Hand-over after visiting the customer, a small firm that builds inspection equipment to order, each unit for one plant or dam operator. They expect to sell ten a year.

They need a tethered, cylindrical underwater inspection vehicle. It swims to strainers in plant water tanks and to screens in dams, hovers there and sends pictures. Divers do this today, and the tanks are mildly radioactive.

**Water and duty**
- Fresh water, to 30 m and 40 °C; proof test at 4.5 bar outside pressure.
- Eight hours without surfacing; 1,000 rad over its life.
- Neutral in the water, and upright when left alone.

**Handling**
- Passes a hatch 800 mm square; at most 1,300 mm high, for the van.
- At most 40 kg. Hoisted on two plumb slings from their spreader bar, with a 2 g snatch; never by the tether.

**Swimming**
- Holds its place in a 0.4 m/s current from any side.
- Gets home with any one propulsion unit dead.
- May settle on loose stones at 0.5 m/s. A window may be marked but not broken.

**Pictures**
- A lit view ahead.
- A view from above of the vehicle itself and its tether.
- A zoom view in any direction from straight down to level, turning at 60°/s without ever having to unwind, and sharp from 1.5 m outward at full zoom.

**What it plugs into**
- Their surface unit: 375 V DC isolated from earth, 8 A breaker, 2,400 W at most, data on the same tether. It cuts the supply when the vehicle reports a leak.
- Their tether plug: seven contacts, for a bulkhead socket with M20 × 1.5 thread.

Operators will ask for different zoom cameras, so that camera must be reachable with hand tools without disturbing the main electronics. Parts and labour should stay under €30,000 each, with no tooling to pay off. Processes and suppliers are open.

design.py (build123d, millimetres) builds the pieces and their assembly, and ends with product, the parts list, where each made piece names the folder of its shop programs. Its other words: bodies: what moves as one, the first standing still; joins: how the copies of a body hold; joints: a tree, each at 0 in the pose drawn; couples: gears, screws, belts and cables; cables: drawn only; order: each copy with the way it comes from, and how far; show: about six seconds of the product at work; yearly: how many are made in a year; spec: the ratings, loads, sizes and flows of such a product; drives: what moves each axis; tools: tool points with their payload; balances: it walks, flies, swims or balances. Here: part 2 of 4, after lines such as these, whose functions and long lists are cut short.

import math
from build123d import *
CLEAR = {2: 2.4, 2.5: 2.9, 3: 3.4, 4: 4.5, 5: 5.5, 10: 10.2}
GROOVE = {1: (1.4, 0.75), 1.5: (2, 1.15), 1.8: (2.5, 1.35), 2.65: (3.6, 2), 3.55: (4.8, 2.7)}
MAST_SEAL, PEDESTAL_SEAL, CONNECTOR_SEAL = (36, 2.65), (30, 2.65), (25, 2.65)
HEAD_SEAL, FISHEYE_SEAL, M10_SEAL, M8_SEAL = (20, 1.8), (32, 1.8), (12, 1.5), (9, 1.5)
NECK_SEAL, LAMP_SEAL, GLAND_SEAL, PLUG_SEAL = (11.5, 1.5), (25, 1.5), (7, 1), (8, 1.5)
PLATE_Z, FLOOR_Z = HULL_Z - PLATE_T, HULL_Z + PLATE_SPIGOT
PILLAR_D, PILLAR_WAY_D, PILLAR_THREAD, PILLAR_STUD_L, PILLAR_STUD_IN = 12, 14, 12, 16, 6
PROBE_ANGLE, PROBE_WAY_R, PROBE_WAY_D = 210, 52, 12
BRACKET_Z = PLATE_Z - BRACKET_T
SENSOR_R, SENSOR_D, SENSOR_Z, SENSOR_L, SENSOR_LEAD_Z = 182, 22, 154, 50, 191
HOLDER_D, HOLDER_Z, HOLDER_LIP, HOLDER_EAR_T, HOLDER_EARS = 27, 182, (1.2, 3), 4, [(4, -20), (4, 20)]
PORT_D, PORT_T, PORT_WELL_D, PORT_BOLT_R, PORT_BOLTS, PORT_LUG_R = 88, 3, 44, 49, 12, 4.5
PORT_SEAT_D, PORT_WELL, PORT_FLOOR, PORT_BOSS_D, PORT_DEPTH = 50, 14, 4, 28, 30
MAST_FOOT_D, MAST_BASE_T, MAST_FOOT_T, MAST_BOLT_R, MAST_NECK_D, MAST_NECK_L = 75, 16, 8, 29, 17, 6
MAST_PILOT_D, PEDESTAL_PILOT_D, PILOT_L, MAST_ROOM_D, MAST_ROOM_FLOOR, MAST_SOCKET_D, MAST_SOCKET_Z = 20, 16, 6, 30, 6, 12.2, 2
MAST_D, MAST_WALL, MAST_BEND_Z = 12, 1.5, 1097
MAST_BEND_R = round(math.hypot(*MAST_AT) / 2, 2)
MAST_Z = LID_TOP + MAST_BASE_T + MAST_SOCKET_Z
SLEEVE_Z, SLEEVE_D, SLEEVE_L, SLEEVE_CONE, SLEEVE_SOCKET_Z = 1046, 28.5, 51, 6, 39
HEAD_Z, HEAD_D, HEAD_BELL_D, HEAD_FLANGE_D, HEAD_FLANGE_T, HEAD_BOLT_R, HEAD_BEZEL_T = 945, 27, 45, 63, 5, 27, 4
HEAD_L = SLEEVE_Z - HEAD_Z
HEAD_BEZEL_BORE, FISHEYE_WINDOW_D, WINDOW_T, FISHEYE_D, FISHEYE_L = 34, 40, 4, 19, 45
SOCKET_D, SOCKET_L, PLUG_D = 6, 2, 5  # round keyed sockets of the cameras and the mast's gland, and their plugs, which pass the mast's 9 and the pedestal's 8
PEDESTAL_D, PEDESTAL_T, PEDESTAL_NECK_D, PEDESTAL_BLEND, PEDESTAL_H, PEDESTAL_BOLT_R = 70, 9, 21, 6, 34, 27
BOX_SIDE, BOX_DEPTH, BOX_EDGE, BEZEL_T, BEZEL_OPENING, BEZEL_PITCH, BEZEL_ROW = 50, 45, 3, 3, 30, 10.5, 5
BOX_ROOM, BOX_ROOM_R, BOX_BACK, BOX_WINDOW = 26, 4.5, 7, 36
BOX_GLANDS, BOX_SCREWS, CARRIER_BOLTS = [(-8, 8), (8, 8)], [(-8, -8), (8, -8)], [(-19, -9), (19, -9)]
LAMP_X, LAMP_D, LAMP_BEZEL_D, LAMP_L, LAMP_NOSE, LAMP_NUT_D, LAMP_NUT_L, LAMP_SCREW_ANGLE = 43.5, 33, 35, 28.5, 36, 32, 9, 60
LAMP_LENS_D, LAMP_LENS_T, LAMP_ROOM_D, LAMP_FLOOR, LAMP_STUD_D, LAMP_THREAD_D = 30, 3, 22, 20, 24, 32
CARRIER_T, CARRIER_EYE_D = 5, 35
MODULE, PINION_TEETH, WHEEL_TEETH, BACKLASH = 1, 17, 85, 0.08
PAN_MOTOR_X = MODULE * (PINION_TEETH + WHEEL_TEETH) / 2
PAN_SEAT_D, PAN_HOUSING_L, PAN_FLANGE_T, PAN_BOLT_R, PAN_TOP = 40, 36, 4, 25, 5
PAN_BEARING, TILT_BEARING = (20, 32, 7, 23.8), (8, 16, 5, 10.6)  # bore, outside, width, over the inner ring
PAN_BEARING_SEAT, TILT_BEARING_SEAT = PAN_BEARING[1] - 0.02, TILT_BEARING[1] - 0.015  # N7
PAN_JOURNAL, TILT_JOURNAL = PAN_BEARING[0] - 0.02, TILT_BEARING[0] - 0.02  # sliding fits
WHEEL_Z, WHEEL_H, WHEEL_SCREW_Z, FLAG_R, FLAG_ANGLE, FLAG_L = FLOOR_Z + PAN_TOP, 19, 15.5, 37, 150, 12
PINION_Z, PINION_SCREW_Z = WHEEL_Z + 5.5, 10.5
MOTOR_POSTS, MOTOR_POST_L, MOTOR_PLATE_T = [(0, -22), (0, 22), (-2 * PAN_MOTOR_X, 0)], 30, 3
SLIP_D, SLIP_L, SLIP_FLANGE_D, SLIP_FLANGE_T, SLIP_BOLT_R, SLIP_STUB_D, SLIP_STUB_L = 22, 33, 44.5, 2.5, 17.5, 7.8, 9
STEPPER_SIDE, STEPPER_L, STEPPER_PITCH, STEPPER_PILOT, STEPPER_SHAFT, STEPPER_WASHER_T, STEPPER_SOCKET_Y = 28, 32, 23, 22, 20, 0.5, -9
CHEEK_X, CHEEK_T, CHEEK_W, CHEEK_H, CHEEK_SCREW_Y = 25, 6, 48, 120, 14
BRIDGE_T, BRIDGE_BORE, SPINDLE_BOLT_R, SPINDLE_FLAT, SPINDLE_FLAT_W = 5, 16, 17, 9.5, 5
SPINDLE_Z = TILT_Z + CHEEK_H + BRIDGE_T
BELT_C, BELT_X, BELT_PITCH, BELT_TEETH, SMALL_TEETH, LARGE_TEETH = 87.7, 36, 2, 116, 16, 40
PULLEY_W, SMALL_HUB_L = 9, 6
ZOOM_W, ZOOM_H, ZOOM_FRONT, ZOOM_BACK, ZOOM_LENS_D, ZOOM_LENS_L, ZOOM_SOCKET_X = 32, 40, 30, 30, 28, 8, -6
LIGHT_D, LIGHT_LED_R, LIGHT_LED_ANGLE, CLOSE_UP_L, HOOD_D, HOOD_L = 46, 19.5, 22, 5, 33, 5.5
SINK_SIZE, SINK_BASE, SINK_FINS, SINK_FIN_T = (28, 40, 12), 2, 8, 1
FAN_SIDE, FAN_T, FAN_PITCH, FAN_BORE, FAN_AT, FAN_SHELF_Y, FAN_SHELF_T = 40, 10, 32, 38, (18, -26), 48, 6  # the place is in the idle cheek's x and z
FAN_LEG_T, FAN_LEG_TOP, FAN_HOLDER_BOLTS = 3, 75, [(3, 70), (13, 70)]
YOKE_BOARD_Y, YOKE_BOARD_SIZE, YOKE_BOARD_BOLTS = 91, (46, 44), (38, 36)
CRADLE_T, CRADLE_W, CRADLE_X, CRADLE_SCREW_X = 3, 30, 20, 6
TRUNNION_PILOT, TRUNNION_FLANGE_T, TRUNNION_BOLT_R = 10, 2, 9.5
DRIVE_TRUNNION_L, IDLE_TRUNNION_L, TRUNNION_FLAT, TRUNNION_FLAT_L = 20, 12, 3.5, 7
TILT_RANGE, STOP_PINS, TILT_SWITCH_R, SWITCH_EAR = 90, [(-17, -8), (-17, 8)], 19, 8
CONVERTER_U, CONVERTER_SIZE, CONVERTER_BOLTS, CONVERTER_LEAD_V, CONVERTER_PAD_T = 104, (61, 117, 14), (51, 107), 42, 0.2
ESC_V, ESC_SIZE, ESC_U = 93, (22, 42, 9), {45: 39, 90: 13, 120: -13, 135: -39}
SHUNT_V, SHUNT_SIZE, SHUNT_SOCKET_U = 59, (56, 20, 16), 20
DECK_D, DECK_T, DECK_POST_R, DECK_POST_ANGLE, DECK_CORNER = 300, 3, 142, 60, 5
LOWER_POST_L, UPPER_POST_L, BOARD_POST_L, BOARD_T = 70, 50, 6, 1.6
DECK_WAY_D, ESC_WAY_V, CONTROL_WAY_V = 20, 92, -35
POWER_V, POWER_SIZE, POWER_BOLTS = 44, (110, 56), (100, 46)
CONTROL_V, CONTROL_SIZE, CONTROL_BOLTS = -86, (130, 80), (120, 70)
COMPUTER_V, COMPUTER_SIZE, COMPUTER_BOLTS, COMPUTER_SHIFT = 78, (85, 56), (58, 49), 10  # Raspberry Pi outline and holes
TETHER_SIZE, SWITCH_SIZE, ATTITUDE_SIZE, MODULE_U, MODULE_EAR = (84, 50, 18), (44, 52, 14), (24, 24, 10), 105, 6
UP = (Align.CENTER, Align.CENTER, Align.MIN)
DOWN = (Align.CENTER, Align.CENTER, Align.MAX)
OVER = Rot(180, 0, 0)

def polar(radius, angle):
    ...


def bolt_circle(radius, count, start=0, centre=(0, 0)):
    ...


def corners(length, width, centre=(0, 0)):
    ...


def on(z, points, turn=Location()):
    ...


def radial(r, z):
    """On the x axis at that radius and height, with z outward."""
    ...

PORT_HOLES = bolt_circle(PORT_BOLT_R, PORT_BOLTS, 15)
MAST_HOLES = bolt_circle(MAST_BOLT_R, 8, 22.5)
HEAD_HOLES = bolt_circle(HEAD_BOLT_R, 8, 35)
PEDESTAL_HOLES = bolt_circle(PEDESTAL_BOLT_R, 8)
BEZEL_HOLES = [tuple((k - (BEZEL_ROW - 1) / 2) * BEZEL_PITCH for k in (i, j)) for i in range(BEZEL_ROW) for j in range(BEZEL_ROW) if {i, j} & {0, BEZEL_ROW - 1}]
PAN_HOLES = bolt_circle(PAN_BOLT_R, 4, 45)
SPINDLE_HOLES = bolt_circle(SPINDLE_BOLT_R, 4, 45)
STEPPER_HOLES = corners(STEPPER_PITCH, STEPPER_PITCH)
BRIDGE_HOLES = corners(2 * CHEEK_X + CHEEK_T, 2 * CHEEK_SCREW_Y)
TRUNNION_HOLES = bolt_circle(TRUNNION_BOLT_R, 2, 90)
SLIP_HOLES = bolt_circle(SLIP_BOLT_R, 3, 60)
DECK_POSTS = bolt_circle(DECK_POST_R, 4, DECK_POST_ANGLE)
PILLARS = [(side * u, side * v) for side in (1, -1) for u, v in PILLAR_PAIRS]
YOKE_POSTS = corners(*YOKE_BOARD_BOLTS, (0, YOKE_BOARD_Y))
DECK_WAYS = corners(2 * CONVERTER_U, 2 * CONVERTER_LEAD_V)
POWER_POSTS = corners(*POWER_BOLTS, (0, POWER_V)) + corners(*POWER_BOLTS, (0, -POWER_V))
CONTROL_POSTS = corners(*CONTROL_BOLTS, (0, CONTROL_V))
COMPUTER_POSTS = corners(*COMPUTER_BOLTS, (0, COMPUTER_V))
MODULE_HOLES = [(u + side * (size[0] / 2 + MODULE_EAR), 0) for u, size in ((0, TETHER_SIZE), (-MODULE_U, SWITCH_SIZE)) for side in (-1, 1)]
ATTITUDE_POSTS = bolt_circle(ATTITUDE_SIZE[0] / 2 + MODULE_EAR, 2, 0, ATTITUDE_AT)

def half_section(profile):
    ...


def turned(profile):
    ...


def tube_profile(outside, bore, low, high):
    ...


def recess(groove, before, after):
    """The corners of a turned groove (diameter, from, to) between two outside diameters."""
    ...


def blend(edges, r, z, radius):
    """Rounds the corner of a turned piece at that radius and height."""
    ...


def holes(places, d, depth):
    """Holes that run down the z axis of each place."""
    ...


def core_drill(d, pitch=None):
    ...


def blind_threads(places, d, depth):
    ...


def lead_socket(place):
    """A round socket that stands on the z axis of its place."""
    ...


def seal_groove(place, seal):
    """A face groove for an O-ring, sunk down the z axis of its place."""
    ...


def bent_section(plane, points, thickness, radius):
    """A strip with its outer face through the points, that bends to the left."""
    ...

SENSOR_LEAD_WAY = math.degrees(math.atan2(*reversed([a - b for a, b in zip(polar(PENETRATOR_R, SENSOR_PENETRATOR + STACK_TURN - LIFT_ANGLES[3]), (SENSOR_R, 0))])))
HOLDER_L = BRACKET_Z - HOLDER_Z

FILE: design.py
def make_sensor_holder():
    with BuildPart() as holder:
        with BuildSketch():
            Circle(HOLDER_D / 2)
            with Locations((HOLDER_EARS[0][0], 0)):
                SlotCenterToCenter(2 * HOLDER_EARS[1][1], 12, rotation=90)
        extrude(amount=-HOLDER_EAR_T)
        revolve(half_section([(SENSOR_D / 2 + 0.3, -HOLDER_L, 0.5), (HOLDER_D / 2 + HOLDER_LIP[0], -HOLDER_L, 0.8),
                              (HOLDER_D / 2 + HOLDER_LIP[0], HOLDER_LIP[1] - HOLDER_L), (HOLDER_D / 2, HOLDER_LIP[1] - HOLDER_L), (HOLDER_D / 2, 0), (SENSOR_D / 2 - 2, 0),
                              (SENSOR_D / 2 - 2, SENSOR_Z + SENSOR_L - BRACKET_Z), (SENSOR_D / 2 + 0.3, SENSOR_Z + SENSOR_L - BRACKET_Z)]), Axis.Z)
        holes([Location()], SENSOR_D - 4, HOLDER_EAR_T)
        holes(on(0, HOLDER_EARS), CLEAR[4], HOLDER_EAR_T)
        with Locations(Rot(0, 0, SENSOR_LEAD_WAY) * Pos(HOLDER_D / 2, 0, -HOLDER_L)):
            Box(8, 5, SENSOR_LEAD_Z - HOLDER_Z + 3, align=UP, mode=Mode.SUBTRACT)  # slot for the cable
    return holder.part


def make_depth_sensor():
    with BuildPart() as sensor:
        Cylinder(SENSOR_D / 2, SENSOR_L, align=UP)
        fillet(sensor.edges().group_by(Axis.Z)[0], 7)
        with Locations((0, 0, HOLDER_Z - SENSOR_Z - 3)):
            Torus(SENSOR_D / 2 + 0.5, 2.5, mode=Mode.SUBTRACT)
        holes([OVER], 3, 3)
    return sensor.part


# ---------------------------------------------------------------- Port and mast

PORT_RING = [(10, -PORT_DEPTH), (PORT_BOSS_D / 2, -PORT_DEPTH, 0.5), (PORT_BOSS_D / 2, -PORT_WELL - PORT_FLOOR), (PORT_SEAT_D / 2 - 0.08, -PORT_WELL - PORT_FLOOR, 1),
             (PORT_SEAT_D / 2 - 0.08, 0), (PORT_BOLT_R + PORT_LUG_R + 0.5, 0), (PORT_BOLT_R + PORT_LUG_R + 0.5, PORT_T), (PORT_WELL_D / 2, PORT_T, 0.8), (PORT_WELL_D / 2, -PORT_WELL), (10, -PORT_WELL)]


def port_outline():
    with BuildSketch() as outline:
        Circle(PORT_D / 2)
        with PolarLocations(PORT_BOLT_R - 4, PORT_BOLTS, 15):
            SlotCenterToCenter(8, 2 * PORT_LUG_R)
        fillet([v for v in outline.vertices() if abs(math.hypot(v.X, v.Y) - PORT_D / 2) < 0.01 and abs(v.Y) > 0.01], 3.5)
    return outline.sketch


def make_port_ring():
    with BuildPart() as port:
        revolve(half_section(PORT_RING), Axis.Z)
        extrude(port_outline(), PORT_DEPTH, both=True, mode=Mode.INTERSECT)
        holes(on(PORT_T, PORT_HOLES), CLEAR[4], PORT_T)
    return port.part


MAST_BORE = MAST_D - 2 * MAST_WALL
MAST_GLAND = 8, 14, 10, M8_SEAL  # thread, across flats, length of the thread, seal
MAST_BASE = [(MAST_GLAND[0] / 2, -PILOT_L), (MAST_PILOT_D / 2 - 0.08, -PILOT_L, 0.5), (MAST_PILOT_D / 2 - 0.08, 0), (MAST_FOOT_D / 2, 0, 0.5), (MAST_FOOT_D / 2, MAST_BASE_T, 0.6),
             (MAST_ROOM_D / 2, MAST_BASE_T, 0.5), (MAST_ROOM_D / 2, MAST_ROOM_FLOOR), (MAST_GLAND[0] / 2, MAST_ROOM_FLOOR)]
MAST_FOOT = [(MAST_BORE / 2, -3), (MAST_ROOM_D / 2 - 0.05, -3, 0.5), (MAST_ROOM_D / 2 - 0.05, 0), (MAST_FOOT_D / 2, 0, 0.6), (MAST_FOOT_D / 2, MAST_FOOT_T, 0.6),
             (MAST_NECK_D / 2, MAST_FOOT_T, 1.5), (MAST_NECK_D / 2, MAST_FOOT_T + MAST_NECK_L, 0.5), (MAST_SOCKET_D / 2, MAST_FOOT_T + MAST_NECK_L),
             (MAST_SOCKET_D / 2, MAST_SOCKET_Z), (MAST_BORE / 2, MAST_SOCKET_Z)]


def make_mast_base():
    """A bulkhead: the fisheye's line passes it in a potted gland with a socket at each end, so that a cracked mast doesn't flood the hull."""
    with BuildPart() as base:
        revolve(half_section(MAST_BASE), Axis.Z)
        seal_groove(Pos(0, 0, MAST_BASE_T), MAST_SEAL)
        holes(on(MAST_BASE_T, MAST_HOLES), CLEAR[5], MAST_BASE_T)
    return base.part


def make_mast_foot():
    with BuildPart() as foot:
        revolve(half_section(MAST_FOOT), Axis.Z)
        holes(on(MAST_FOOT_T, MAST_HOLES), CLEAR[5], MAST_FOOT_T)
    return foot.part


MAST_RISE, MAST_DROP = MAST_BEND_Z - MAST_Z, MAST_BEND_Z - SLEEVE_Z - SLEEVE_SOCKET_Z


def make_mast_tube():
    """Carries the head and its drag, and guides the cable. Tether and slings keep clear of it, and it is no handle: 23 N at its top take it to 0.6 of yield."""
    with BuildPart() as mast:
        with BuildLine(Plane.XZ):
            Line((0, 0), (0, MAST_RISE))
            ThreePointArc((0, MAST_RISE), (MAST_BEND_R, MAST_RISE + MAST_BEND_R), (2 * MAST_BEND_R, MAST_RISE))
            Line((2 * MAST_BEND_R, MAST_RISE), (2 * MAST_BEND_R, MAST_RISE - MAST_DROP))
        with BuildSketch():
            Circle(MAST_D / 2)
            Circle(MAST_BORE / 2, mode=Mode.SUBTRACT)
        sweep()
    return mast.part


# The head screws into the sleeve by M20 x 1.5, behind a radial O-ring
HEAD_THREAD, HEAD_SEAL_BORE, HEAD_THREAD_TO, SLEEVE_THREAD = (20, 1.5), 23, 30.5, 33
HEAD_GROOVE, HEAD_RELIEF = (20.2, HEAD_L + 2, HEAD_L + 4.5), (17.6, HEAD_L + 7.5, HEAD_L + 10.5)
HEAD_CABLE_D, HEAD_ROOM_D, HEAD_ROOM_L, HEAD_SPIGOT_D = 14, 22, 95, HEAD_SEAL_BORE - 0.08
SLEEVE_CORE, DRILL_SLOPE = SLEEVE_THREAD + 2.5, math.tan(math.radians(20))
MAST_SLEEVE = [(HEAD_SEAL_BORE / 2, 0, 0.8), (SLEEVE_D / 2, 0, 0.5), (SLEEVE_D / 2, SLEEVE_L - SLEEVE_CONE), (MAST_SOCKET_D / 2 + 1.5, SLEEVE_L),
               (MAST_SOCKET_D / 2, SLEEVE_L), (MAST_SOCKET_D / 2, SLEEVE_SOCKET_Z), (MAST_BORE / 2, SLEEVE_SOCKET_Z), (MAST_BORE / 2, SLEEVE_CORE + DRILL_SLOPE * (core_drill(*HEAD_THREAD) - MAST_BORE) / 2),
               (core_drill(*HEAD_THREAD) / 2, SLEEVE_CORE), (core_drill(*HEAD_THREAD) / 2, SLEEVE_THREAD), (HEAD_THREAD[0] / 2, SLEEVE_THREAD), (HEAD_THREAD[0] / 2, 8), (HEAD_SEAL_BORE / 2, 8)]
MAST_HEAD = [(FISHEYE_WINDOW_D / 2 + 0.2, 0, 0.3), (HEAD_FLANGE_D / 2, 0, 0.3), (HEAD_FLANGE_D / 2, HEAD_FLANGE_T, 0.3), (HEAD_BELL_D / 2, HEAD_FLANGE_T), (HEAD_BELL_D / 2, 13),
             (HEAD_D / 2, 23), (HEAD_D / 2, HEAD_L, 0.5), (HEAD_SPIGOT_D / 2, HEAD_L), *recess(HEAD_GROOVE, HEAD_SPIGOT_D, HEAD_SPIGOT_D), (HEAD_SPIGOT_D / 2, HEAD_RELIEF[1], 0.5),
             *recess(HEAD_RELIEF, HEAD_SPIGOT_D, HEAD_THREAD[0])[1:], (HEAD_THREAD[0] / 2, HEAD_L + HEAD_THREAD_TO, 1), (HEAD_CABLE_D / 2, HEAD_L + HEAD_THREAD_TO, 1),
             (HEAD_CABLE_D / 2, HEAD_ROOM_L + DRILL_SLOPE * (HEAD_ROOM_D - HEAD_CABLE_D) / 2), (HEAD_ROOM_D / 2, HEAD_ROOM_L), (HEAD_ROOM_D / 2, 12), (14, 12), (14, WINDOW_T), (FISHEYE_WINDOW_D / 2 + 0.2, WINDOW_T)]
MAST_BEZEL = [(HEAD_BEZEL_BORE / 2, 0, 2), (HEAD_FLANGE_D / 2, 0, 0.5), (HEAD_FLANGE_D / 2, HEAD_BEZEL_T, 0.3), (HEAD_BEZEL_BORE / 2, HEAD_BEZEL_T, 0.3)]


def make_mast_sleeve():
    return turned(MAST_SLEEVE)


def make_mast_head():
    with BuildPart() as head:
        revolve(half_section(MAST_HEAD), Axis.Z)
        seal_groove(Pos(0, 0, WINDOW_T) * OVER, FISHEYE_SEAL)
        holes(on(HEAD_FLANGE_T, HEAD_HOLES), CLEAR[3], HEAD_FLANGE_T)
    return head.part


def make_mast_bezel():
    with BuildPart() as bezel:
        revolve(half_section(MAST_BEZEL), Axis.Z)
        holes(on(HEAD_BEZEL_T, HEAD_HOLES), CLEAR[3], HEAD_BEZEL_T)
    return bezel.part


def make_fisheye_window():
    with BuildPart() as window:
        Cylinder(FISHEYE_WINDOW_D / 2, WINDOW_T, align=UP)
    return window.part


def make_fisheye_sleeve():
    return turned([(FISHEYE_D / 2 + 0.18, 0.5, 0.4), (13.7, 0.5), (13.7, 8), (10.7, 8), (10.7, 40, 0.3), (FISHEYE_D / 2 + 0.18, 40)])


def make_fisheye_camera():
    with BuildPart() as camera:
        Cylinder(FISHEYE_D / 2, FISHEYE_L, align=UP)
        fillet(camera.edges().group_by(Axis.Z)[0], 4)
        lead_socket(Pos(0, 0, FISHEYE_L))
    return camera.part


# ---------------------------------------------------------------- Lid camera and lamps

# The housing slides on a spigot with a radial O-ring, and a dog-point screw in a cross hole aims and holds it
PEDESTAL_BORE, SPIGOT_D, SPIGOT_L, SEAL_NOSE_D, SPIGOT_PLAY = 8, 16, 7, 14, 0.06
DOG_Z, DOG_D, DOG_L, DOG_R, DOG_SCREW_L = 4, 3.5, 2.5, 6, 16
PEDESTAL_TOP = PEDESTAL_H + (BOX_SIDE - BOX_ROOM) / 2
NECK_GROOVE = SEAL_NOSE_D - 2 * GROOVE[NECK_SEAL[1]][1], PEDESTAL_TOP - 3.2, PEDESTAL_TOP - 1.2
PEDESTAL = [(PEDESTAL_BORE / 2, -PILOT_L, 1), (PEDESTAL_PILOT_D / 2 - 0.08, -PILOT_L, 0.5), (PEDESTAL_PILOT_D / 2 - 0.08, 0), (PEDESTAL_D / 2, 0, 0.5), (PEDESTAL_D / 2, PEDESTAL_T, 1.2),
            (PEDESTAL_NECK_D / 2, PEDESTAL_T), (PEDESTAL_NECK_D / 2, PEDESTAL_H), ((SPIGOT_D - SPIGOT_PLAY) / 2, PEDESTAL_H), ((SPIGOT_D - SPIGOT_PLAY) / 2, PEDESTAL_H + SPIGOT_L, 0.3),
            ((SEAL_NOSE_D - SPIGOT_PLAY) / 2, PEDESTAL_H + SPIGOT_L), *recess(NECK_GROOVE, SEAL_NOSE_D - SPIGOT_PLAY, SEAL_NOSE_D - SPIGOT_PLAY),
            ((SEAL_NOSE_D - SPIGOT_PLAY) / 2, PEDESTAL_TOP, 0.3), (PEDESTAL_BORE / 2, PEDESTAL_TOP, 0.5)]
PEDESTAL_ROOT = PEDESTAL_NECK_D / 2, PEDESTAL_T, PEDESTAL_BLEND
DOG_HOLE = Pos(0, SPIGOT_D / 2, PEDESTAL_H + DOG_Z) * Rot(-90, 0, 0)


def make_camera_pedestal():
    with BuildPart() as pedestal:
        revolve(half_section(PEDESTAL), Axis.Z)
        blend(pedestal.edges(), *PEDESTAL_ROOT)
        holes(on(PEDESTAL_T, PEDESTAL_HOLES), CLEAR[4], PEDESTAL_T)
        holes([DOG_HOLE], DOG_D + 0.1, SPIGOT_D / 2 - DOG_R)
    return pedestal.part


BOX_SEAL_SIDE, BOX_SEAL_CORD, BEZEL_THREAD, CARRIER_THREAD, BOX_HOLDER_L = BOX_ROOM + 5, 1.5, 6.5, 8.5, 20
FRONT_BOARD_T, FRONT_LENS_L, FRONT_SOCKET_Y, BOX_LOCK = 4, 13, 3, (0, DOG_Z - BOX_SIDE / 2)
BOX_FOOT = Pos(0, -BOX_SIDE / 2, BOX_DEPTH / 2) * Rot(90, 0, 0)


def box_outline(side):
    """The room's outline, grown or shrunk to that side."""
    with BuildSketch() as outline:
        RectangleRounded(side, side, BOX_ROOM_R + (side - BOX_ROOM) / 2)
    return outline.sketch


def make_camera_housing():
    """Its back lies on z = 0, and it looks along z with y up."""
    width, depth = GROOVE[BOX_SEAL_CORD]
    with BuildPart() as housing:
        with BuildSketch():
            RectangleRounded(BOX_SIDE, BOX_SIDE, BOX_EDGE)
        extrude(amount=BOX_DEPTH)
        extrude(Pos(0, 0, BOX_BACK) * box_outline(BOX_ROOM), BOX_DEPTH, mode=Mode.SUBTRACT)
        with BuildSketch(Plane.XY.offset(BOX_DEPTH)):
            RectangleRounded(BOX_WINDOW + 0.4, BOX_WINDOW + 0.4, BOX_ROOM_R)
        extrude(amount=-WINDOW_T, mode=Mode.SUBTRACT)
        groove = box_outline(BOX_SEAL_SIDE + width) - box_outline(BOX_SEAL_SIDE - width)
        extrude(Pos(0, 0, BOX_DEPTH - WINDOW_T) * groove, -depth, mode=Mode.SUBTRACT)
        blind_threads(on(BOX_DEPTH, BEZEL_HOLES), 3, BEZEL_THREAD)
        blind_threads(on(0, CARRIER_BOLTS, OVER), 4, CARRIER_THREAD)
        holes(on(BOX_BACK, BOX_GLANDS), 6, BOX_BACK)
        holes(on(0, [BOX_LOCK], OVER), 5, BOX_DEPTH / 2)
        holes([BOX_FOOT], SEAL_NOSE_D, (BOX_SIDE - BOX_ROOM) / 2 + 0.5)
        for depth, d in ((0, SPIGOT_D), (SPIGOT_L + 0.3, SEAL_NOSE_D)):
            with Locations(BOX_FOOT * Pos(0, 0, -depth)):
                CounterSinkHole(d / 2, d / 2 + 0.6, SPIGOT_L + 0.3, 90)
    return housing.part


def make_camera_holder():
    """Holds the board camera forward of the pedestal's bore, and leaves way for its cable and the lamp leads"""
    with BuildPart() as holder:
        with BuildSketch():
            add(box_outline(BOX_ROOM - 0.6))
            with Locations((0, -3)):
                RectangleRounded(BOX_ROOM - 5, BOX_ROOM, 2, align=(Align.CENTER, Align.MIN), mode=Mode.SUBTRACT)
            with Locations((0, BOX_ROOM / 2)):
                Rectangle(BOX_ROOM, 2 * BOX_ROOM_R + 2, mode=Mode.SUBTRACT)
        extrude(amount=BOX_HOLDER_L)
        with Locations((0, 0, BOX_HOLDER_L)):
            Box(PEDESTAL_BORE + 2, BOX_ROOM, BOX_HOLDER_L - 5, align=DOWN, mode=Mode.SUBTRACT)
        holes(on(BOX_HOLDER_L, BOX_SCREWS), 1.7, BOX_HOLDER_L)
    return holder.part


def make_camera_window():
    with BuildPart() as window:
        with BuildSketch():
            RectangleRounded(BOX_WINDOW, BOX_WINDOW, BOX_ROOM_R)
        extrude(amount=WINDOW_T)
    return window.part


def make_camera_bezel():
    with BuildPart() as bezel:
        with BuildSketch():
            RectangleRounded(BOX_SIDE, BOX_SIDE, BOX_EDGE)
            RectangleRounded(BEZEL_OPENING, BEZEL_OPENING, 2, mode=Mode.SUBTRACT)
        extrude(amount=BEZEL_T)
        holes(on(BEZEL_T, BEZEL_HOLES), CLEAR[3], BEZEL_T)
    return bezel.part


def make_window_seal():
    with BuildPart() as seal:
        with BuildSketch(Plane.XZ):
            with Locations((BOX_SEAL_SIDE / 2, 0)):
                Circle(BOX_SEAL_CORD / 2)
        sweep(path=box_outline(BOX_SEAL_SIDE).wire())
    return seal.part


def make_front_camera():
    """The socket on its back opens downward."""
    with BuildPart() as camera:
        with BuildSketch():
            RectangleRounded(22, 22, 3)
        extrude(amount=FRONT_BOARD_T)
        Cylinder(7, FRONT_LENS_L, align=UP)
        lead_socket(Pos(0, FRONT_SOCKET_Y + SOCKET_L, 0.2 - SOCKET_D / 2) * Rot(90, 0, 0))
        holes(on(FRONT_BOARD_T, BOX_SCREWS), CLEAR[2], FRONT_BOARD_T)
        holes([Pos(0, 0, FRONT_LENS_L)], 10, 1)
    return camera.part


def make_lamp_carrier():
    with BuildPart() as carrier:
        with BuildSketch() as outline:
            with Locations((-LAMP_X, 0), (LAMP_X, 0)):
                Circle(CARRIER_EYE_D / 2)
            with Locations((0, CARRIER_BOLTS[0][1])):
                Rectangle(2 * LAMP_X, 14)
            fillet([v for v in outline.vertices() if abs(v.X) < LAMP_X - 1 and v.Y < -1], 2.5)
        extrude(amount=CARRIER_T)
        holes(on(CARRIER_T, [(-LAMP_X, 0), (LAMP_X, 0)]), LAMP_STUD_D + 0.3, CARRIER_T)
        holes(on(CARRIER_T, CARRIER_BOLTS), CLEAR[4], CARRIER_T)
    return carrier.part


LAMP_TAIL, LAMP_GROOVES = -CARRIER_T - LAMP_NUT_L, [(LAMP_D - 2, z, z + 2) for z in (6, 19)]
LAMP_RELIEF, LAMP_GLAND_DEPTH = (LAMP_THREAD_D - 1.6, LAMP_L, LAMP_L + 2), 9
WIRE_WAY_W, WIRE_WAY_DEPTH, WIRE_X, LED_D, LED_T = 4, 3.5, 8.6, 20, 1.6
LAMP_BODY = [(3, LAMP_TAIL), (LAMP_STUD_D / 2, LAMP_TAIL, 0.7), (LAMP_STUD_D / 2, 0), (LAMP_D / 2, 0, 0.4), *[point for groove in LAMP_GROOVES for point in recess(groove, LAMP_D, LAMP_D)],
             *recess(LAMP_RELIEF, LAMP_D, LAMP_THREAD_D), (LAMP_THREAD_D / 2, LAMP_NOSE, 0.6), (LAMP_ROOM_D / 2, LAMP_NOSE), (LAMP_ROOM_D / 2, LAMP_FLOOR),
             (core_drill(6) / 2, LAMP_FLOOR), (core_drill(6) / 2, LAMP_TAIL + LAMP_GLAND_DEPTH), (3, LAMP_TAIL + LAMP_GLAND_DEPTH)]
LAMP_BEZEL_Z, LAMP_BEZEL_THREAD, LAMP_BEZEL_BORE = LAMP_L + 0.5, 7.5, 26
LAMP_BEZEL_SEAT = LAMP_NOSE + LAMP_LENS_T - LAMP_BEZEL_Z
LAMP_BEZEL = [(LAMP_THREAD_D / 2, 0), (LAMP_BEZEL_D / 2, 0, 0.3), (LAMP_BEZEL_D / 2, LAMP_BEZEL_SEAT + 2, 1), (LAMP_BEZEL_BORE / 2, LAMP_BEZEL_SEAT + 2, 0.8), (LAMP_BEZEL_BORE / 2, LAMP_BEZEL_SEAT),
              (LAMP_THREAD_D / 2 - 0.5, LAMP_BEZEL_SEAT), (LAMP_THREAD_D / 2 - 0.5, LAMP_BEZEL_THREAD), (LAMP_THREAD_D / 2, LAMP_BEZEL_THREAD)]
LAMP_NUT_FLATS, LAMP_NUT_FLAT_L = 30, 5
LAMP_NUT = [(LAMP_STUD_D / 2, 0), (LAMP_NUT_D / 2, 0, 2), (LAMP_NUT_D / 2, LAMP_NUT_L, 0.4), (LAMP_STUD_D / 2, LAMP_NUT_L)]
NUT_SCREW = Rot(0, 0, 90) * radial(LAMP_NUT_D / 2, LAMP_NUT_L / 2 + 0.5)


def make_lamp_body():
    with BuildPart() as body:
        revolve(half_section(LAMP_BODY), Axis.Z)
        seal_groove(Pos(0, 0, LAMP_NOSE), LAMP_SEAL)
        with BuildSketch(Plane.XY.offset(LAMP_FLOOR)), Locations((WIRE_X / 2, 0)):  # leads the wires under the LED's board to its notch
            SlotCenterToCenter(WIRE_X, WIRE_WAY_W)
        extrude(amount=-WIRE_WAY_DEPTH, mode=Mode.SUBTRACT)
    return body.part


def make_lamp_bezel():
    return turned(LAMP_BEZEL)


def make_lamp_nut():
    with BuildPart() as nut:
        revolve(half_section(LAMP_NUT), Axis.Z)
        with PolarLocations(LAMP_NUT_FLATS / 2 + 1, 2):
            Box(2, LAMP_NUT_D, LAMP_NUT_FLAT_L, align=UP, mode=Mode.SUBTRACT)
        holes([NUT_SCREW], 3, LAMP_NUT_D / 2)
    return nut.part


def make_lamp_lens():
    with BuildPart() as lens:
        Cylinder(LAMP_LENS_D / 2, LAMP_LENS_T, align=UP)
    return lens.part


def make_led():
    """Its terminal bridges a notch in the board's rim."""
    with BuildPart() as led:
        with BuildSketch():
            Circle(LED_D / 2)
            with Locations((LED_D / 2, 0)):
                SlotOverall(7, WIRE_WAY_W, mode=Mode.SUBTRACT)
        extrude(amount=LED_T)
        Box(5, 5, 4, align=UP)
        with Locations((WIRE_X, 0, LED_T)):
            Box(2.4, WIRE_WAY_W + 2, 2, align=UP)
    return led.part


def make_reflector():
    high = LAMP_NOSE - LAMP_FLOOR - LED_T
    return turned([(4, 0), (6, 0), (LAMP_ROOM_D / 2 - 0.1, high - 2), (LAMP_ROOM_D / 2 - 0.1, high), (LAMP_ROOM_D / 2 - 0.8, high)])


# ---------------------------------------------------------------- Pan and tilt unit

PAN_LAND_D, SPINDLE_BORE, SPINDLE_FLANGE_T, SPINDLE_PILOT_L = 29.4, 12, 6, 3
PAN_HOUSING = [(PAN_BEARING_SEAT / 2, -PAN_HOUSING_L, 0.5), (PAN_SEAT_D / 2 - 0.03, -PAN_HOUSING_L, 1), (PAN_SEAT_D / 2 - 0.03, 0), (30, 0, 0.3), (30, PAN_FLANGE_T, 0.3),
               (19, PAN_FLANGE_T), (19, PAN_TOP), (PAN_BEARING_SEAT / 2, PAN_TOP, 0.5), (PAN_BEARING_SEAT / 2, PAN_TOP - PAN_BEARING[2]), (PAN_LAND_D / 2, PAN_TOP - PAN_BEARING[2]),
               (PAN_LAND_D / 2, PAN_BEARING[2] - PAN_HOUSING_L), (PAN_BEARING_SEAT / 2, PAN_BEARING[2] - PAN_HOUSING_L)]
SPINDLE_SHOULDER, SPINDLE_GEAR, SPINDLE_CLIP = FLOOR_Z - PAN_HOUSING_L - SPINDLE_Z, WHEEL_Z - SPINDLE_Z, WHEEL_Z + WHEEL_H - SPINDLE_Z
SPINDLE_GROOVE = 19, SPINDLE_CLIP, SPINDLE_CLIP + 1.3  # DIN 471
SPINDLE_FLAT_Z, SPINDLE_TOP = SPINDLE_GEAR + WHEEL_SCREW_Z, SPINDLE_CLIP + 4

SPINDLE = [(SPINDLE_BORE / 2, -SPINDLE_PILOT_L, 0.5), (BRIDGE_BORE / 2 - 0.1, -SPINDLE_PILOT_L, 0.4), (BRIDGE_BORE / 2 - 0.1, 0), (22, 0, 0.3), (22, SPINDLE_FLANGE_T, 0.3), (11.5, SPINDLE_FLANGE_T),
           (11.5, SPINDLE_SHOULDER), (PAN_JOURNAL / 2, SPINDLE_SHOULDER), *recess(SPINDLE_GROOVE, PAN_JOURNAL, PAN_JOURNAL),
           (PAN_JOURNAL / 2, SPINDLE_TOP, 0.5), (SPINDLE_BORE / 2, SPINDLE_TOP, 0.5)]
WHEEL_TIP, PINION_TIP = MODULE * (WHEEL_TEETH / 2 + 1), MODULE * (PINION_TEETH / 2 + 1)
WHEEL_FACE, WHEEL_HUB_D, PINION_FACE, PINION_HUB_D = (6, 12), 32, (0, 7), 14
PIN_D, PIN_SEAT = 3, 2.98
FLAG_HOLE = Pos(*polar(FLAG_R, FLAG_ANGLE), WHEEL_FACE[1])
WHEEL_SCREW = Pos(0, WHEEL_HUB_D / 2, WHEEL_SCREW_Z) * Rot(-90, 0, 0)
WHEEL = [(PAN_BEARING[0] / 2, 0, 0.3), (11.7, 0), (11.7, WHEEL_FACE[0]), (WHEEL_TIP, WHEEL_FACE[0]), (WHEEL_TIP, WHEEL_FACE[1]), (WHEEL_HUB_D / 2, WHEEL_FACE[1]),
         (WHEEL_HUB_D / 2, WHEEL_H, 0.4), (PAN_BEARING[0] / 2, WHEEL_H, 0.3)]
PINION = [(2.5, 0), (PINION_TIP, 0), (PINION_TIP, PINION_FACE[1]), (PINION_HUB_D / 2, PINION_FACE[1]), (PINION_HUB_D / 2, 14, 0.3), (2.5, 14)]
SLIP_THREADS = [Pos(x - PAN_MOTOR_X, y, MOTOR_PLATE_T) for x, y in SLIP_HOLES]


def make_pan_housing():
    with BuildPart() as housing:
        revolve(half_section(PAN_HOUSING), Axis.Z)
        holes(on(PAN_FLANGE_T, PAN_HOLES), CLEAR[4], PAN_FLANGE_T)
    return housing.part


def make_pan_spindle():
    with BuildPart() as spindle:
        revolve(half_section(SPINDLE), Axis.Z)
        holes(on(SPINDLE_FLANGE_T, SPINDLE_HOLES), 3, SPINDLE_FLANGE_T)
        with Locations((0, SPINDLE_FLAT + 1, SPINDLE_FLAT_Z)):
            Box(12, 2, SPINDLE_FLAT_W, mode=Mode.SUBTRACT)
    return spindle.part


def gear_outline(teeth):
    """Involute teeth of 20 degrees, the first on the x axis."""
    pitch, angle = MODULE * teeth / 2, math.radians(20)
    base, root, tip = pitch * math.cos(angle), pitch - 1.25 * MODULE, pitch + MODULE
    involute = lambda r: math.tan(math.acos(base / r)) - math.acos(base / r)
    half = lambda r: math.degrees((math.pi * MODULE / 2 - BACKLASH) / (2 * pitch) + involute(pitch) - involute(max(r, base)))
    start = max(base, root)
    radii = (start, (start + tip) / 2, tip)
    edges = []
    for k in range(teeth):
        middle = 360 * k / teeth
        for side in (-1, 1):
            edges.append(Edge.make_three_point_arc(*[polar(r, middle + side * half(r)) for r in radii]))
            if root < start:
                edges.append(Edge.make_line(polar(root, middle + side * half(root)), polar(start, middle + side * half(start))))
        edges.append(Edge.make_line(polar(tip, middle - half(tip)), polar(tip, middle + half(tip))))
        edges.append(Edge.make_line(polar(root, middle + half(root)), polar(root, middle + 360 / teeth - half(root))))
    return Face(Wire(edges))


def make_pan_wheel():
    with BuildPart() as wheel:
        revolve(half_section(WHEEL), Axis.Z)
        extrude(gear_outline(WHEEL_TEETH), 2 * WHEEL_H, both=True, mode=Mode.INTERSECT)
        holes([WHEEL_SCREW], 4, 8)
        holes([FLAG_HOLE], PIN_SEAT, WHEEL_FACE[1] - WHEEL_FACE[0])
    return wheel.part


def make_pan_pinion():
    with BuildPart() as pinion:
        revolve(half_section(PINION), Axis.Z)
        extrude(gear_outline(PINION_TEETH), 20, both=True, mode=Mode.INTERSECT)
        holes([radial(PINION_HUB_D / 2, PINION_SCREW_Z)], 3, PINION_HUB_D / 2)
    return pinion.part


def make_motor_plate():
    """Carries the pan motor, and the slip ring over the spindle."""
    with BuildPart() as plate:
        with BuildSketch():
            RectangleRounded(STEPPER_SIDE + 6, 2 * MOTOR_POSTS[1][1] + 12, 4)
            with Locations((-PAN_MOTOR_X / 2, 0)):
                Rectangle(PAN_MOTOR_X, 36)
            with Locations((-PAN_MOTOR_X, 0)):
                Circle(SLIP_FLANGE_D / 2 + 1)
                SlotCenterToCenter(2 * PAN_MOTOR_X, 12)
                Circle(SPINDLE_BUSH[3] / 2 + 2.5, mode=Mode.SUBTRACT)
        extrude(amount=MOTOR_PLATE_T)
        holes([Pos(0, 0, MOTOR_PLATE_T)], STEPPER_PILOT + 0.2, MOTOR_PLATE_T)  # NEMA 11 face
        holes(on(MOTOR_PLATE_T, STEPPER_HOLES), CLEAR[2.5], MOTOR_PLATE_T)
        holes(on(MOTOR_PLATE_T, MOTOR_POSTS), CLEAR[3], MOTOR_PLATE_T)
        holes(SLIP_THREADS, 3, MOTOR_PLATE_T)
    return plate.part


def make_slip_ring_stator():
    with BuildPart() as case:
        Cylinder(SLIP_FLANGE_D / 2, SLIP_FLANGE_T, align=UP)
        Cylinder(SLIP_D / 2, SLIP_L, align=UP)
        holes([OVER], SLIP_STUB_D + 0.1, SLIP_L - 5)
        holes(on(SLIP_FLANGE_T, SLIP_HOLES), CLEAR[3], SLIP_FLANGE_T)
    return case.part


def make_slip_ring_rotor():
    return turned([(0, -SLIP_STUB_L), (SLIP_STUB_D / 2, -SLIP_STUB_L, 0.3), (SLIP_STUB_D / 2, SLIP_L - 5.1), (0, SLIP_L - 5.1)])


def make_pan_switch():
    """A fork with a beam across it, which the wheel's pin breaks once a turn."""
    with BuildPart() as switch:
        with Locations((0, -SWITCH_EAR / 2)):
            Box(12, SWITCH_EAR + 8, 2, align=UP)
        Box(12, 5, 9, align=UP)
        with Locations((0, 0, 3)):
            Box(5, 5, 6, align=UP, mode=Mode.SUBTRACT)
        holes([Pos(0, -SWITCH_EAR, 2)], CLEAR[3], 2)
    return switch.part


def make_yoke_bridge():
    with BuildPart() as bridge:
        with BuildSketch():
            RectangleRounded(2 * (CHEEK_X + CHEEK_T + 3), CHEEK_W, 4)
        extrude(amount=BRIDGE_T)
        holes([Pos(0, 0, BRIDGE_T)], BRIDGE_BORE, BRIDGE_T)
        holes(on(BRIDGE_T, SPINDLE_HOLES + BRIDGE_HOLES), CLEAR[3], BRIDGE_T)
    return bridge.part


CHEEK_LIP_D, CHEEK_THREAD, STOP_PIN_L = 13.5, 8.5, 14
CHEEK_WEB, BELT_SLACK, BELT_TAKE_UP = MOTOR_PLATE_T, 2.5, 1
MOTOR_SLOT, MOTOR_SLOT_Y = BELT_SLACK + BELT_TAKE_UP, BELT_C + (BELT_TAKE_UP - BELT_SLACK) / 2
TILT_MOTOR_HOLES = [(x, MOTOR_SLOT_Y + y) for x, y in STEPPER_HOLES]
IDLE_CHEEK_THREADS = [(0, TILT_SWITCH_R + SWITCH_EAR), *FAN_HOLDER_BOLTS, *YOKE_POSTS]


def cheek_outline():
    with BuildSketch() as outline:
        Circle(CHEEK_W / 2)
        Rectangle(CHEEK_W, CHEEK_H, align=(Align.CENTER, Align.MIN))
    return outline.sketch


def cheek():
    """A side of the yoke, with its inner face on z = 0 and the tilt axis along z."""
    with BuildPart() as side:
        extrude(cheek_outline(), CHEEK_T)
        with Locations(OVER):
            CounterBoreHole(CHEEK_LIP_D / 2, TILT_BEARING_SEAT / 2, TILT_BEARING[2])
            CounterSinkHole(CHEEK_LIP_D / 2, TILT_BEARING_SEAT / 2 + 0.3, counter_sink_angle=90)
        blind_threads([Pos(x, CHEEK_H, CHEEK_T / 2) * Rot(-90, 0, 0) for x in (-CHEEK_SCREW_Y, CHEEK_SCREW_Y)], 3, CHEEK_THREAD)
    return side.part


def motor_slot():
    with BuildSketch() as slot, Locations((0, MOTOR_SLOT_Y)):
        SlotCenterToCenter(MOTOR_SLOT, STEPPER_PILOT + 0.2, rotation=90)
    return slot.sketch


def motor_pocket():
    with BuildSketch() as pocket, Locations((0, MOTOR_SLOT_Y)):
        RectangleRounded(STEPPER_PITCH + 9, STEPPER_PITCH + 9 + MOTOR_SLOT, 4.5)
    return pocket.sketch


def make_drive_cheek():
    with BuildPart() as side:
        add(cheek())
        with BuildSketch():  # NEMA 11 face, slotted to slip the belt on and to tighten it
            add(motor_slot())
            with Locations(*TILT_MOTOR_HOLES):
                SlotCenterToCenter(MOTOR_SLOT, 3, rotation=90)
        extrude(amount=CHEEK_T, mode=Mode.SUBTRACT)
        extrude(Pos(0, 0, CHEEK_WEB) * motor_pocket(), CHEEK_T, mode=Mode.SUBTRACT)
        holes(on(CHEEK_T, STOP_PINS), PIN_SEAT, CHEEK_T)
    return side.part


def make_idle_cheek():
    with BuildPart() as side:
        add(cheek())
        holes(on(CHEEK_T, IDLE_CHEEK_THREADS), 3, CHEEK_T)
    return side.part


CRADLE_Y = ZOOM_H / 2 + CRADLE_T
CRADLE_LINE = [(CRADLE_X, -CRADLE_W / 2), (CRADLE_X, CRADLE_Y), (-CRADLE_X, CRADLE_Y), (-CRADLE_X, -CRADLE_W / 2)]
CRADLE_SCREWS = [Pos(x, CRADLE_Y, 0) * Rot(-90, 0, 0) for x in (-CRADLE_SCREW_X, CRADLE_SCREW_X)]
TRUNNIONS = [Location(Plane((side * CRADLE_X, 0, 0), (0, side, 0), (side, 0, 0))) for side in (1, -1)]


def make_camera_cradle():
    with BuildPart() as cradle:
        extrude(bent_section(Plane.XY, CRADLE_LINE, CRADLE_T, CRADLE_T), CRADLE_W / 2, both=True)
        with BuildSketch(Plane.YZ):
            Circle(CRADLE_W / 2)
            Rectangle(CRADLE_Y, CRADLE_W, align=(Align.MIN, Align.CENTER))
        extrude(amount=CRADLE_X, both=True, mode=Mode.INTERSECT)
        holes(TRUNNIONS, TRUNNION_PILOT, CRADLE_T)
        holes([at * Pos(x, y) for at in TRUNNIONS for x, y in TRUNNION_HOLES], 3, CRADLE_T)
        holes(CRADLE_SCREWS, CLEAR[3], CRADLE_T)
    return cradle.part


def trunnion_profile(length):
    shoulder = CHEEK_X - CRADLE_X
    return [(0, -CRADLE_T), (TRUNNION_PILOT / 2 - 0.1, -CRADLE_T, 0.3), (TRUNNION_PILOT / 2 - 0.1, 0), (13, 0, 0.3), (13, TRUNNION_FLANGE_T, 0.3), (5.2, TRUNNION_FLANGE_T),
            (5.2, shoulder), (TILT_JOURNAL / 2, shoulder), (TILT_JOURNAL / 2, length, 0.4), (0, length)]


def trunnion(length):
    with BuildPart() as pin:
        revolve(half_section(trunnion_profile(length)), Axis.Z)
        holes(on(TRUNNION_FLANGE_T, TRUNNION_HOLES), CLEAR[3], TRUNNION_FLANGE_T)
    return pin.part


def make_drive_trunnion():
    with BuildPart() as pin:
        add(trunnion(DRIVE_TRUNNION_L))
        with Locations((TRUNNION_FLAT + 1, 0, DRIVE_TRUNNION_L)):
            Box(2, 8, TRUNNION_FLAT_L, align=DOWN, mode=Mode.SUBTRACT)
    return pin.part


def make_idle_trunnion():
    return trunnion(IDLE_TRUNNION_L)


def make_zoom_camera():
    with BuildPart() as camera:
        with Locations((0, 0, ZOOM_BACK)):
            Box(ZOOM_W, ZOOM_H, ZOOM_BACK + ZOOM_FRONT - ZOOM_LENS_L, align=DOWN)
        chamfer(camera.edges().filter_by(Axis.Z), 2)
        Cylinder(ZOOM_LENS_D / 2, ZOOM_FRONT, align=DOWN)
        lead_socket(Pos(ZOOM_SOCKET_X, 0, ZOOM_BACK))
        holes([Pos(0, 0, -ZOOM_FRONT) * OVER], ZOOM_LENS_D - 6, 2)
        holes([at * Pos(0, 0, -CRADLE_T) for at in CRADLE_SCREWS], 3, 6)
    return camera.part


def make_ring_light():
    """Three LEDs each side of the lens, which light whatever it looks at, and at level still lie under the clamp ring."""
    with BuildPart() as light:
        revolve(half_section(tube_profile(LIGHT_D, ZOOM_LENS_D, 0, ZOOM_LENS_L)), Axis.Z)
        holes(on(0, [polar(LIGHT_LED_R, side + k * LIGHT_LED_ANGLE) for side in (0, 180) for k in (-1, 0, 1)], OVER), 5, 1.5)
    return light.part


def make_close_up_lens():
    """Under water the dome is a lens of -7.7 dioptres, and puts all that is far away 140 in front of this one. Its +7 dioptres take that back,
    so that the camera is sharp at full zoom from 1.2 m on, and nearer as it zooms out."""
    with BuildPart() as lens:
        Cylinder(ZOOM_LENS_D / 2, CLOSE_UP_L, align=DOWN)
        holes([Location(), Pos(0, 0, -CLOSE_UP_L) * OVER], ZOOM_LENS_D - 4, 0.5)
    return lens.part


def make_lens_hood():
    """Reaches nearly to the dome, and keeps the light's reflection out of the picture."""
    return turned([(ZOOM_LENS_D / 2 - 2, 0), (HOOD_D / 2 - 1.5, -HOOD_L), (HOOD_D / 2, -HOOD_L), (ZOOM_LENS_D / 2, 0)])


def make_camera_sink():
    """Its fins lie in the plane of the tilt, so the fan's air runs along them in every pose."""
    with BuildPart() as sink:
        Box(*SINK_SIZE[:2], SINK_BASE, align=UP)
        with GridLocations((SINK_SIZE[0] - SINK_FIN_T) / (SINK_FINS - 1), 0, SINK_FINS, 1):
            Box(SINK_FIN_T, *SINK_SIZE[1:], align=UP)
    return sink.part


FAN_HOLES = corners(FAN_PITCH, FAN_PITCH)
FAN_SEAT = Pos(FAN_AT[0], FAN_SHELF_Y + FAN_SHELF_T, FAN_AT[1]) * Rot(-90, 0, 0)


def make_fan_holder():
    """A shelf on the idle cheek, whose inner face is z = 0. It sets the fan off the axis, so that the air goes down one side of the dome and up the other
    to the housing's wet wall: camera and light then run less than 20 K over the water. Its bars keep the camera's lead out."""
    with BuildPart() as holder:
        with BuildSketch(), Locations((FAN_AT[0], FAN_SHELF_Y)):
            Rectangle(FAN_SIDE + 2, FAN_LEG_TOP - FAN_SHELF_Y, align=(Align.CENTER, Align.MIN))
        extrude(amount=-FAN_LEG_T)
        with Locations((FAN_AT[0], FAN_SHELF_Y, 0)):
            Box(FAN_SIDE + 2, FAN_SHELF_T, FAN_SIDE / 2 + 1 - FAN_AT[1], align=(Align.CENTER, Align.MIN, Align.MAX))
        fillet(holder.edges().filter_by(Axis.Y).group_by(Axis.Z)[0] + holder.edges().filter_by(Axis.Z).group_by(Axis.Y)[-1], 3)
        holes([FAN_SEAT], FAN_BORE, FAN_SHELF_T)
        with Locations(FAN_SEAT * Pos(0, 0, -FAN_SHELF_T)), GridLocations(10, 0, 3, 1):
            Box(1.5, FAN_SIDE, 3, align=UP)
        holes([FAN_SEAT * Pos(x, y) for x, y in FAN_HOLES], 2.4, FAN_SHELF_T)
        holes(on(0, FAN_HOLDER_BOLTS), CLEAR[3], FAN_LEG_T)
    return holder.part


def make_fan():
    """It blows toward -z."""
    with BuildPart() as fan:
        with BuildSketch():
            RectangleRounded(FAN_SIDE, FAN_SIDE, 3)
            Circle(FAN_BORE / 2, mode=Mode.SUBTRACT)
            Circle(9)
        extrude(amount=FAN_T)
        with PolarLocations(FAN_BORE / 2 - 5, 4, 45):
            Box(12, 2, 1.5, align=UP)
        with Locations((0, 0, FAN_T / 2 + 1)), PolarLocations(13, 7):
            Box(9.6, 8, 0.8, rotation=(35, 0, 0))
        holes(on(FAN_T, FAN_HOLES), CLEAR[3], FAN_T)
    return fan.part


def make_stepper_body():
    with BuildPart() as motor:
        Box(STEPPER_SIDE, STEPPER_SIDE, STEPPER_L, align=DOWN)
        chamfer(motor.edges().filter_by(Axis.Z), 2)
        Cylinder(STEPPER_PILOT / 2, 2, align=UP)
        with Locations((0, STEPPER_SOCKET_Y, -STEPPER_L)):
            Box(10, 6, 3, align=DOWN)  # lead socket
        holes([Pos(0, 0, 2)], 5.06, 24)
        holes(on(0, STEPPER_HOLES), 2.5, 3)
    return motor.part


def make_stepper_shaft():
    with BuildPart() as shaft:
        revolve(half_section([(0, -21.9), (2.49, -21.9), (2.49, STEPPER_SHAFT, 0.3), (0, STEPPER_SHAFT)]), Axis.Z)
        with Locations((3, 0, STEPPER_SHAFT)):
            Box(2, 5, STEPPER_SHAFT - 3, align=DOWN, mode=Mode.SUBTRACT)
    return shaft.part


def pulley(teeth, flange):
    """The toothed part of a flanged GT2 pulley for a 6 mm belt."""
    tip = teeth * BELT_PITCH / (2 * math.pi) - 0.254
    with BuildPart() as wheel:
        with BuildSketch(Plane.XY.offset(1)):
            Circle(tip)
            with PolarLocations(tip, teeth):
                Rectangle(1.5, 1.25, mode=Mode.SUBTRACT)
        extrude(amount=PULLEY_W - 2)
        with Locations((0, 0, 0), (0, 0, PULLEY_W - 1)):
            Cylinder(flange / 2, 1, align=UP)
    return wheel.part


SMALL_SCREW_Z, LARGE_SCREW_Z, LARGE_SCREW_R = PULLEY_W + 2.5, PULLEY_W / 2, LARGE_TEETH * BELT_PITCH / (2 * math.pi) - 1


def make_small_pulley():
    with BuildPart() as wheel:
        add(pulley(SMALL_TEETH, 13))
        with Locations((0, 0, PULLEY_W)):
            Cylinder(6.5, SMALL_HUB_L, align=UP)
        holes([OVER], 5, PULLEY_W + SMALL_HUB_L)
        holes([radial(6.5, SMALL_SCREW_Z)], 3, 6.5)
    return wheel.part


def make_large_pulley():
    """It has no hub, so that it fits the dome; its set screw lies sunk under the teeth."""
    with BuildPart() as wheel:
        add(pulley(LARGE_TEETH, 28))
        holes([OVER], TILT_BEARING[0], PULLEY_W)
        holes([radial(14, LARGE_SCREW_Z)], 3, 14)
    return wheel.part


def make_belt():
    """GT2 belt round the large pulley at the origin and the small one on the x axis."""
    large, small = (teeth * BELT_PITCH / (2 * math.pi) for teeth in (LARGE_TEETH, SMALL_TEETH))
    lean = math.degrees(math.acos((large - small) / BELT_C))

    def loop(out):
        (ax, ay), (bx, by) = polar(large + out, lean), polar(small + out, lean)
        return Wire([Edge.make_three_point_arc((ax, ay), (-large - out, 0), (ax, -ay)), Edge.make_line((ax, -ay), (BELT_C + bx, -by)),
                     Edge.make_three_point_arc((BELT_C + bx, -by), (BELT_C + small + out, 0), (BELT_C + bx, by)), Edge.make_line((BELT_C + bx, by), (ax, ay))])

    line = loop(0)
    places = [(line @ (k / BELT_TEETH), line % (k / BELT_TEETH)) for k in range(BELT_TEETH)]
    tooth = ((-0.6, 0.254), (-0.35, 0.95), (0.35, 0.95), (0.6, 0.254))
    inside = Wire.make_polygon([at + way * along + Vector(-way.Y, way.X) * depth for at, way in places for along, depth in tooth])
    with BuildPart() as belt:
        extrude(Face(loop(0.4), [inside]), 3, both=True)
    return belt.part


def make_home_switch():
    """Sees the bright cradle pass before the dark camera."""
    with BuildPart() as switch:
        with BuildSketch():
            with Locations((0, -SWITCH_EAR / 2)):
                Rectangle(8, SWITCH_EAR + 8)
        extrude(amount=2)
        Box(8, 8, 4, align=UP)
        holes([Pos(0, -SWITCH_EAR, 2)], CLEAR[3], 2)
    return switch.part


# ---------------------------------------------------------------- Electronics


# Windows of the decks, which save weight and pass the cables: left, bottom, right, top
LOWER_WINDOWS = [(-42, -60, 42, 60), (-68, -12, 68, 12), (-110, 81, 58, 170), (-58, -170, 110, -81), (84, -24, 170, 24), (-170, -24, -84, 24), (86, 60, 170, 170), (-170, -170, -86, -60)]
UPPER_WINDOWS = [(-52, -170, 52, -24), (-21, 14, 21, 170), (-110, 62, -38, 170), (38, 14, 84, 104), (96, 60, 170, 170), (-84, 14, -38, 50), (-170, -170, -84, -60), (70, -170, 170, -86)]


def deck(windows, tapped):
    with BuildPart() as plate:
        with BuildSketch() as outline:
            Circle(DECK_D / 2)
            for left, bottom, right, top in windows:
                with Locations(((left + right) / 2, (bottom + top) / 2)):
                    RectangleRounded(right - left, top - bottom, DECK_CORNER, mode=Mode.SUBTRACT)
            fillet(outline.vertices().filter_by(lambda corner: math.hypot(corner.X, corner.Y) > DECK_D / 2 - 0.01), DECK_CORNER / 2)
        extrude(amount=DECK_T)
        holes(on(DECK_T, DECK_WAYS), DECK_WAY_D, DECK_T)
        holes(on(DECK_T, PILLARS), PILLAR_WAY_D, DECK_T)
        holes(on(DECK_T, DECK_POSTS), CLEAR[4], DECK_T)
        holes(on(DECK_T, tapped), 3, DECK_T)
    return plate.part


def make_lower_deck():
    return deck(LOWER_WINDOWS, POWER_POSTS)


def make_upper_deck():
    with BuildPart() as plate:
        add(deck(UPPER_WINDOWS, CONTROL_POSTS + MODULE_HOLES + ATTITUDE_POSTS))
        holes(on(DECK_T, COMPUTER_POSTS), 2.5, DECK_T)
    return plate.part


def make_grommet(hole, bore):
    """Pushes in from one side, until its tapered lip springs out behind the sheet."""
    waist = hole / 2
    return turned([(bore / 2, -2.5, 0.5), (waist - 0.5, -2.5), (waist + 1, -0.5), (waist + 1, 0), (waist, 0), (waist, DECK_T), (waist + 2, DECK_T), (waist + 2, DECK_T + 2, 1), (bore / 2, DECK_T + 2, 0.5)])


def circuit_board(size, bolts, hole=3.2, shift=0):
    with BuildPart() as board:
        with BuildSketch(), Locations((shift, 0)):
            RectangleRounded(*size, 3)
        extrude(amount=BOARD_T)
        holes(on(BOARD_T, corners(*bolts)), hole, BOARD_T)
    return board.part


def make_power_board():
    return circuit_board(POWER_SIZE, POWER_BOLTS)


def make_control_board():
    return circuit_board(CONTROL_SIZE, CONTROL_BOLTS)


def make_yoke_board():
    return circuit_board(YOKE_BOARD_SIZE, YOKE_BOARD_BOLTS)


COMPUTER_PLUGS = {"fisheye": (45, 18), "front": (45, 0), "network": (45, -18), "control": (0, -21)}
SWITCH_PLUGS = {"tether": (10, -15), "computer": (10, 15), "zoom": (-10, 0), "supply": (10, 0)}
TETHER_PLUGS = {"in": (0, 14), "earth": (-16, 14), "converter 1": (32, -14), "converter 2": (-32, 14), "network": (-32, -14)}
SOCKET_H = 6


def sockets(points, z):
    with Locations(*on(z, points)):
        Box(12, 10, SOCKET_H, align=UP)


def make_computer():
    with BuildPart() as computer:
        add(circuit_board(COMPUTER_SIZE, COMPUTER_BOLTS, 2.7, COMPUTER_SHIFT))
        with Locations((-2, 4, BOARD_T)):
            Box(30, 28, 9, align=UP)  # heat sink
        with Locations((-2, 4, BOARD_T + 3)), GridLocations(4, 0, 7, 1):
            Box(2, 28, 6, align=UP, mode=Mode.SUBTRACT)
        sockets(COMPUTER_PLUGS.values(), BOARD_T)
    return computer.part


def cased_module(size, plugs):
    """A case with two mounting ears and its sockets on top."""
    with BuildPart() as module:
        with BuildSketch():
            RectangleRounded(size[0], size[1], 2)
        extrude(amount=size[2])
        with BuildSketch():
            SlotCenterToCenter(size[0] + 2 * MODULE_EAR, 10)
        extrude(amount=2)
        holes(on(2, bolt_circle(size[0] / 2 + MODULE_EAR, 2)), CLEAR[3], 2)
        sockets(plugs, size[2])
    return module.part


def make_tether_module():
    return cased_module(TETHER_SIZE, TETHER_PLUGS.values())


def make_ethernet_switch():
    return cased_module(SWITCH_SIZE, SWITCH_PLUGS.values())


def make_attitude_sensor():
    return cased_module(ATTITUDE_SIZE, [(0, 0)])


def make_converter():
    with BuildPart() as brick:
        with BuildSketch():
            RectangleRounded(*CONVERTER_SIZE[:2], 3)
        extrude(amount=CONVERTER_SIZE[2])
        with Locations(*on(CONVERTER_SIZE[2], [(0, -CONVERTER_LEAD_V), (0, CONVERTER_LEAD_V)])):
            Box(28, 14, SOCKET_H, align=UP)
        holes(on(CONVERTER_SIZE[2], corners(*CONVERTER_BOLTS)), CLEAR[3], CONVERTER_SIZE[2])
    return brick.part


def make_converter_pad():
    with BuildPart() as pad:
        with BuildSketch():
            RectangleRounded(*CONVERTER_SIZE[:2], 3)
        extrude(amount=CONVERTER_PAD_T)
        holes(on(CONVERTER_PAD_T, corners(*CONVERTER_BOLTS)), CLEAR[3], CONVERTER_PAD_T)
    return pad.part


def make_shunt_regulator():
    with BuildPart() as regulator:
        Box(*SHUNT_SIZE, align=UP)
        fillet(regulator.edges().filter_by(Axis.Z), 2)
        sockets([(SHUNT_SOCKET_U, 0)], SHUNT_SIZE[2])
    return regulator.part


def make_speed_controller():
    with BuildPart() as controller:
        Box(*ESC_SIZE, align=UP)
        fillet(controller.edges().group_by(Axis.Z)[-1], 1.5)
        sockets([(0, -13), (0, 13)], ESC_SIZE[2])
    return controller.part


def make_leak_probe():
    with BuildPart() as probe:
        Box(16, 8, 5, align=UP)
    return probe.part


# ---------------------------------------------------------------- Connectors and standard parts

SPINDLE_BUSH, PROBE_BUSH = (8, SPINDLE_BORE, 6, 15, 2), (10, PROBE_WAY_D, 10, 18, 1)  # bore, outside, length, flange, its thickness
LUG_T, LUG_D, LUG_END, EARTH_WASHER_T = 1.6, 4.2, 14, 0.9


def hexagon(across, low, high):
    with BuildSketch(Plane.XY.offset(low)) as section:
        RegularPolygon(across / 2, 6, major_radius=False)
    return Solid.extrude(section.sketch.face(), (0, 0, high - low))


def make_penetrator():
    """M10 cable penetrator, with its head above z = 0."""
    with BuildPart() as penetrator:
        add(hexagon(17, 0, 6))
        revolve(half_section([(0, -20), (5, -20, 0.8), (5, 6), (6, 6), (6, 14, 1), (0, 14)]), Axis.Z)
        seal_groove(OVER, M10_SEAL)
        holes([Pos(0, 0, 14)], 6.6, 34)
    return penetrator.part
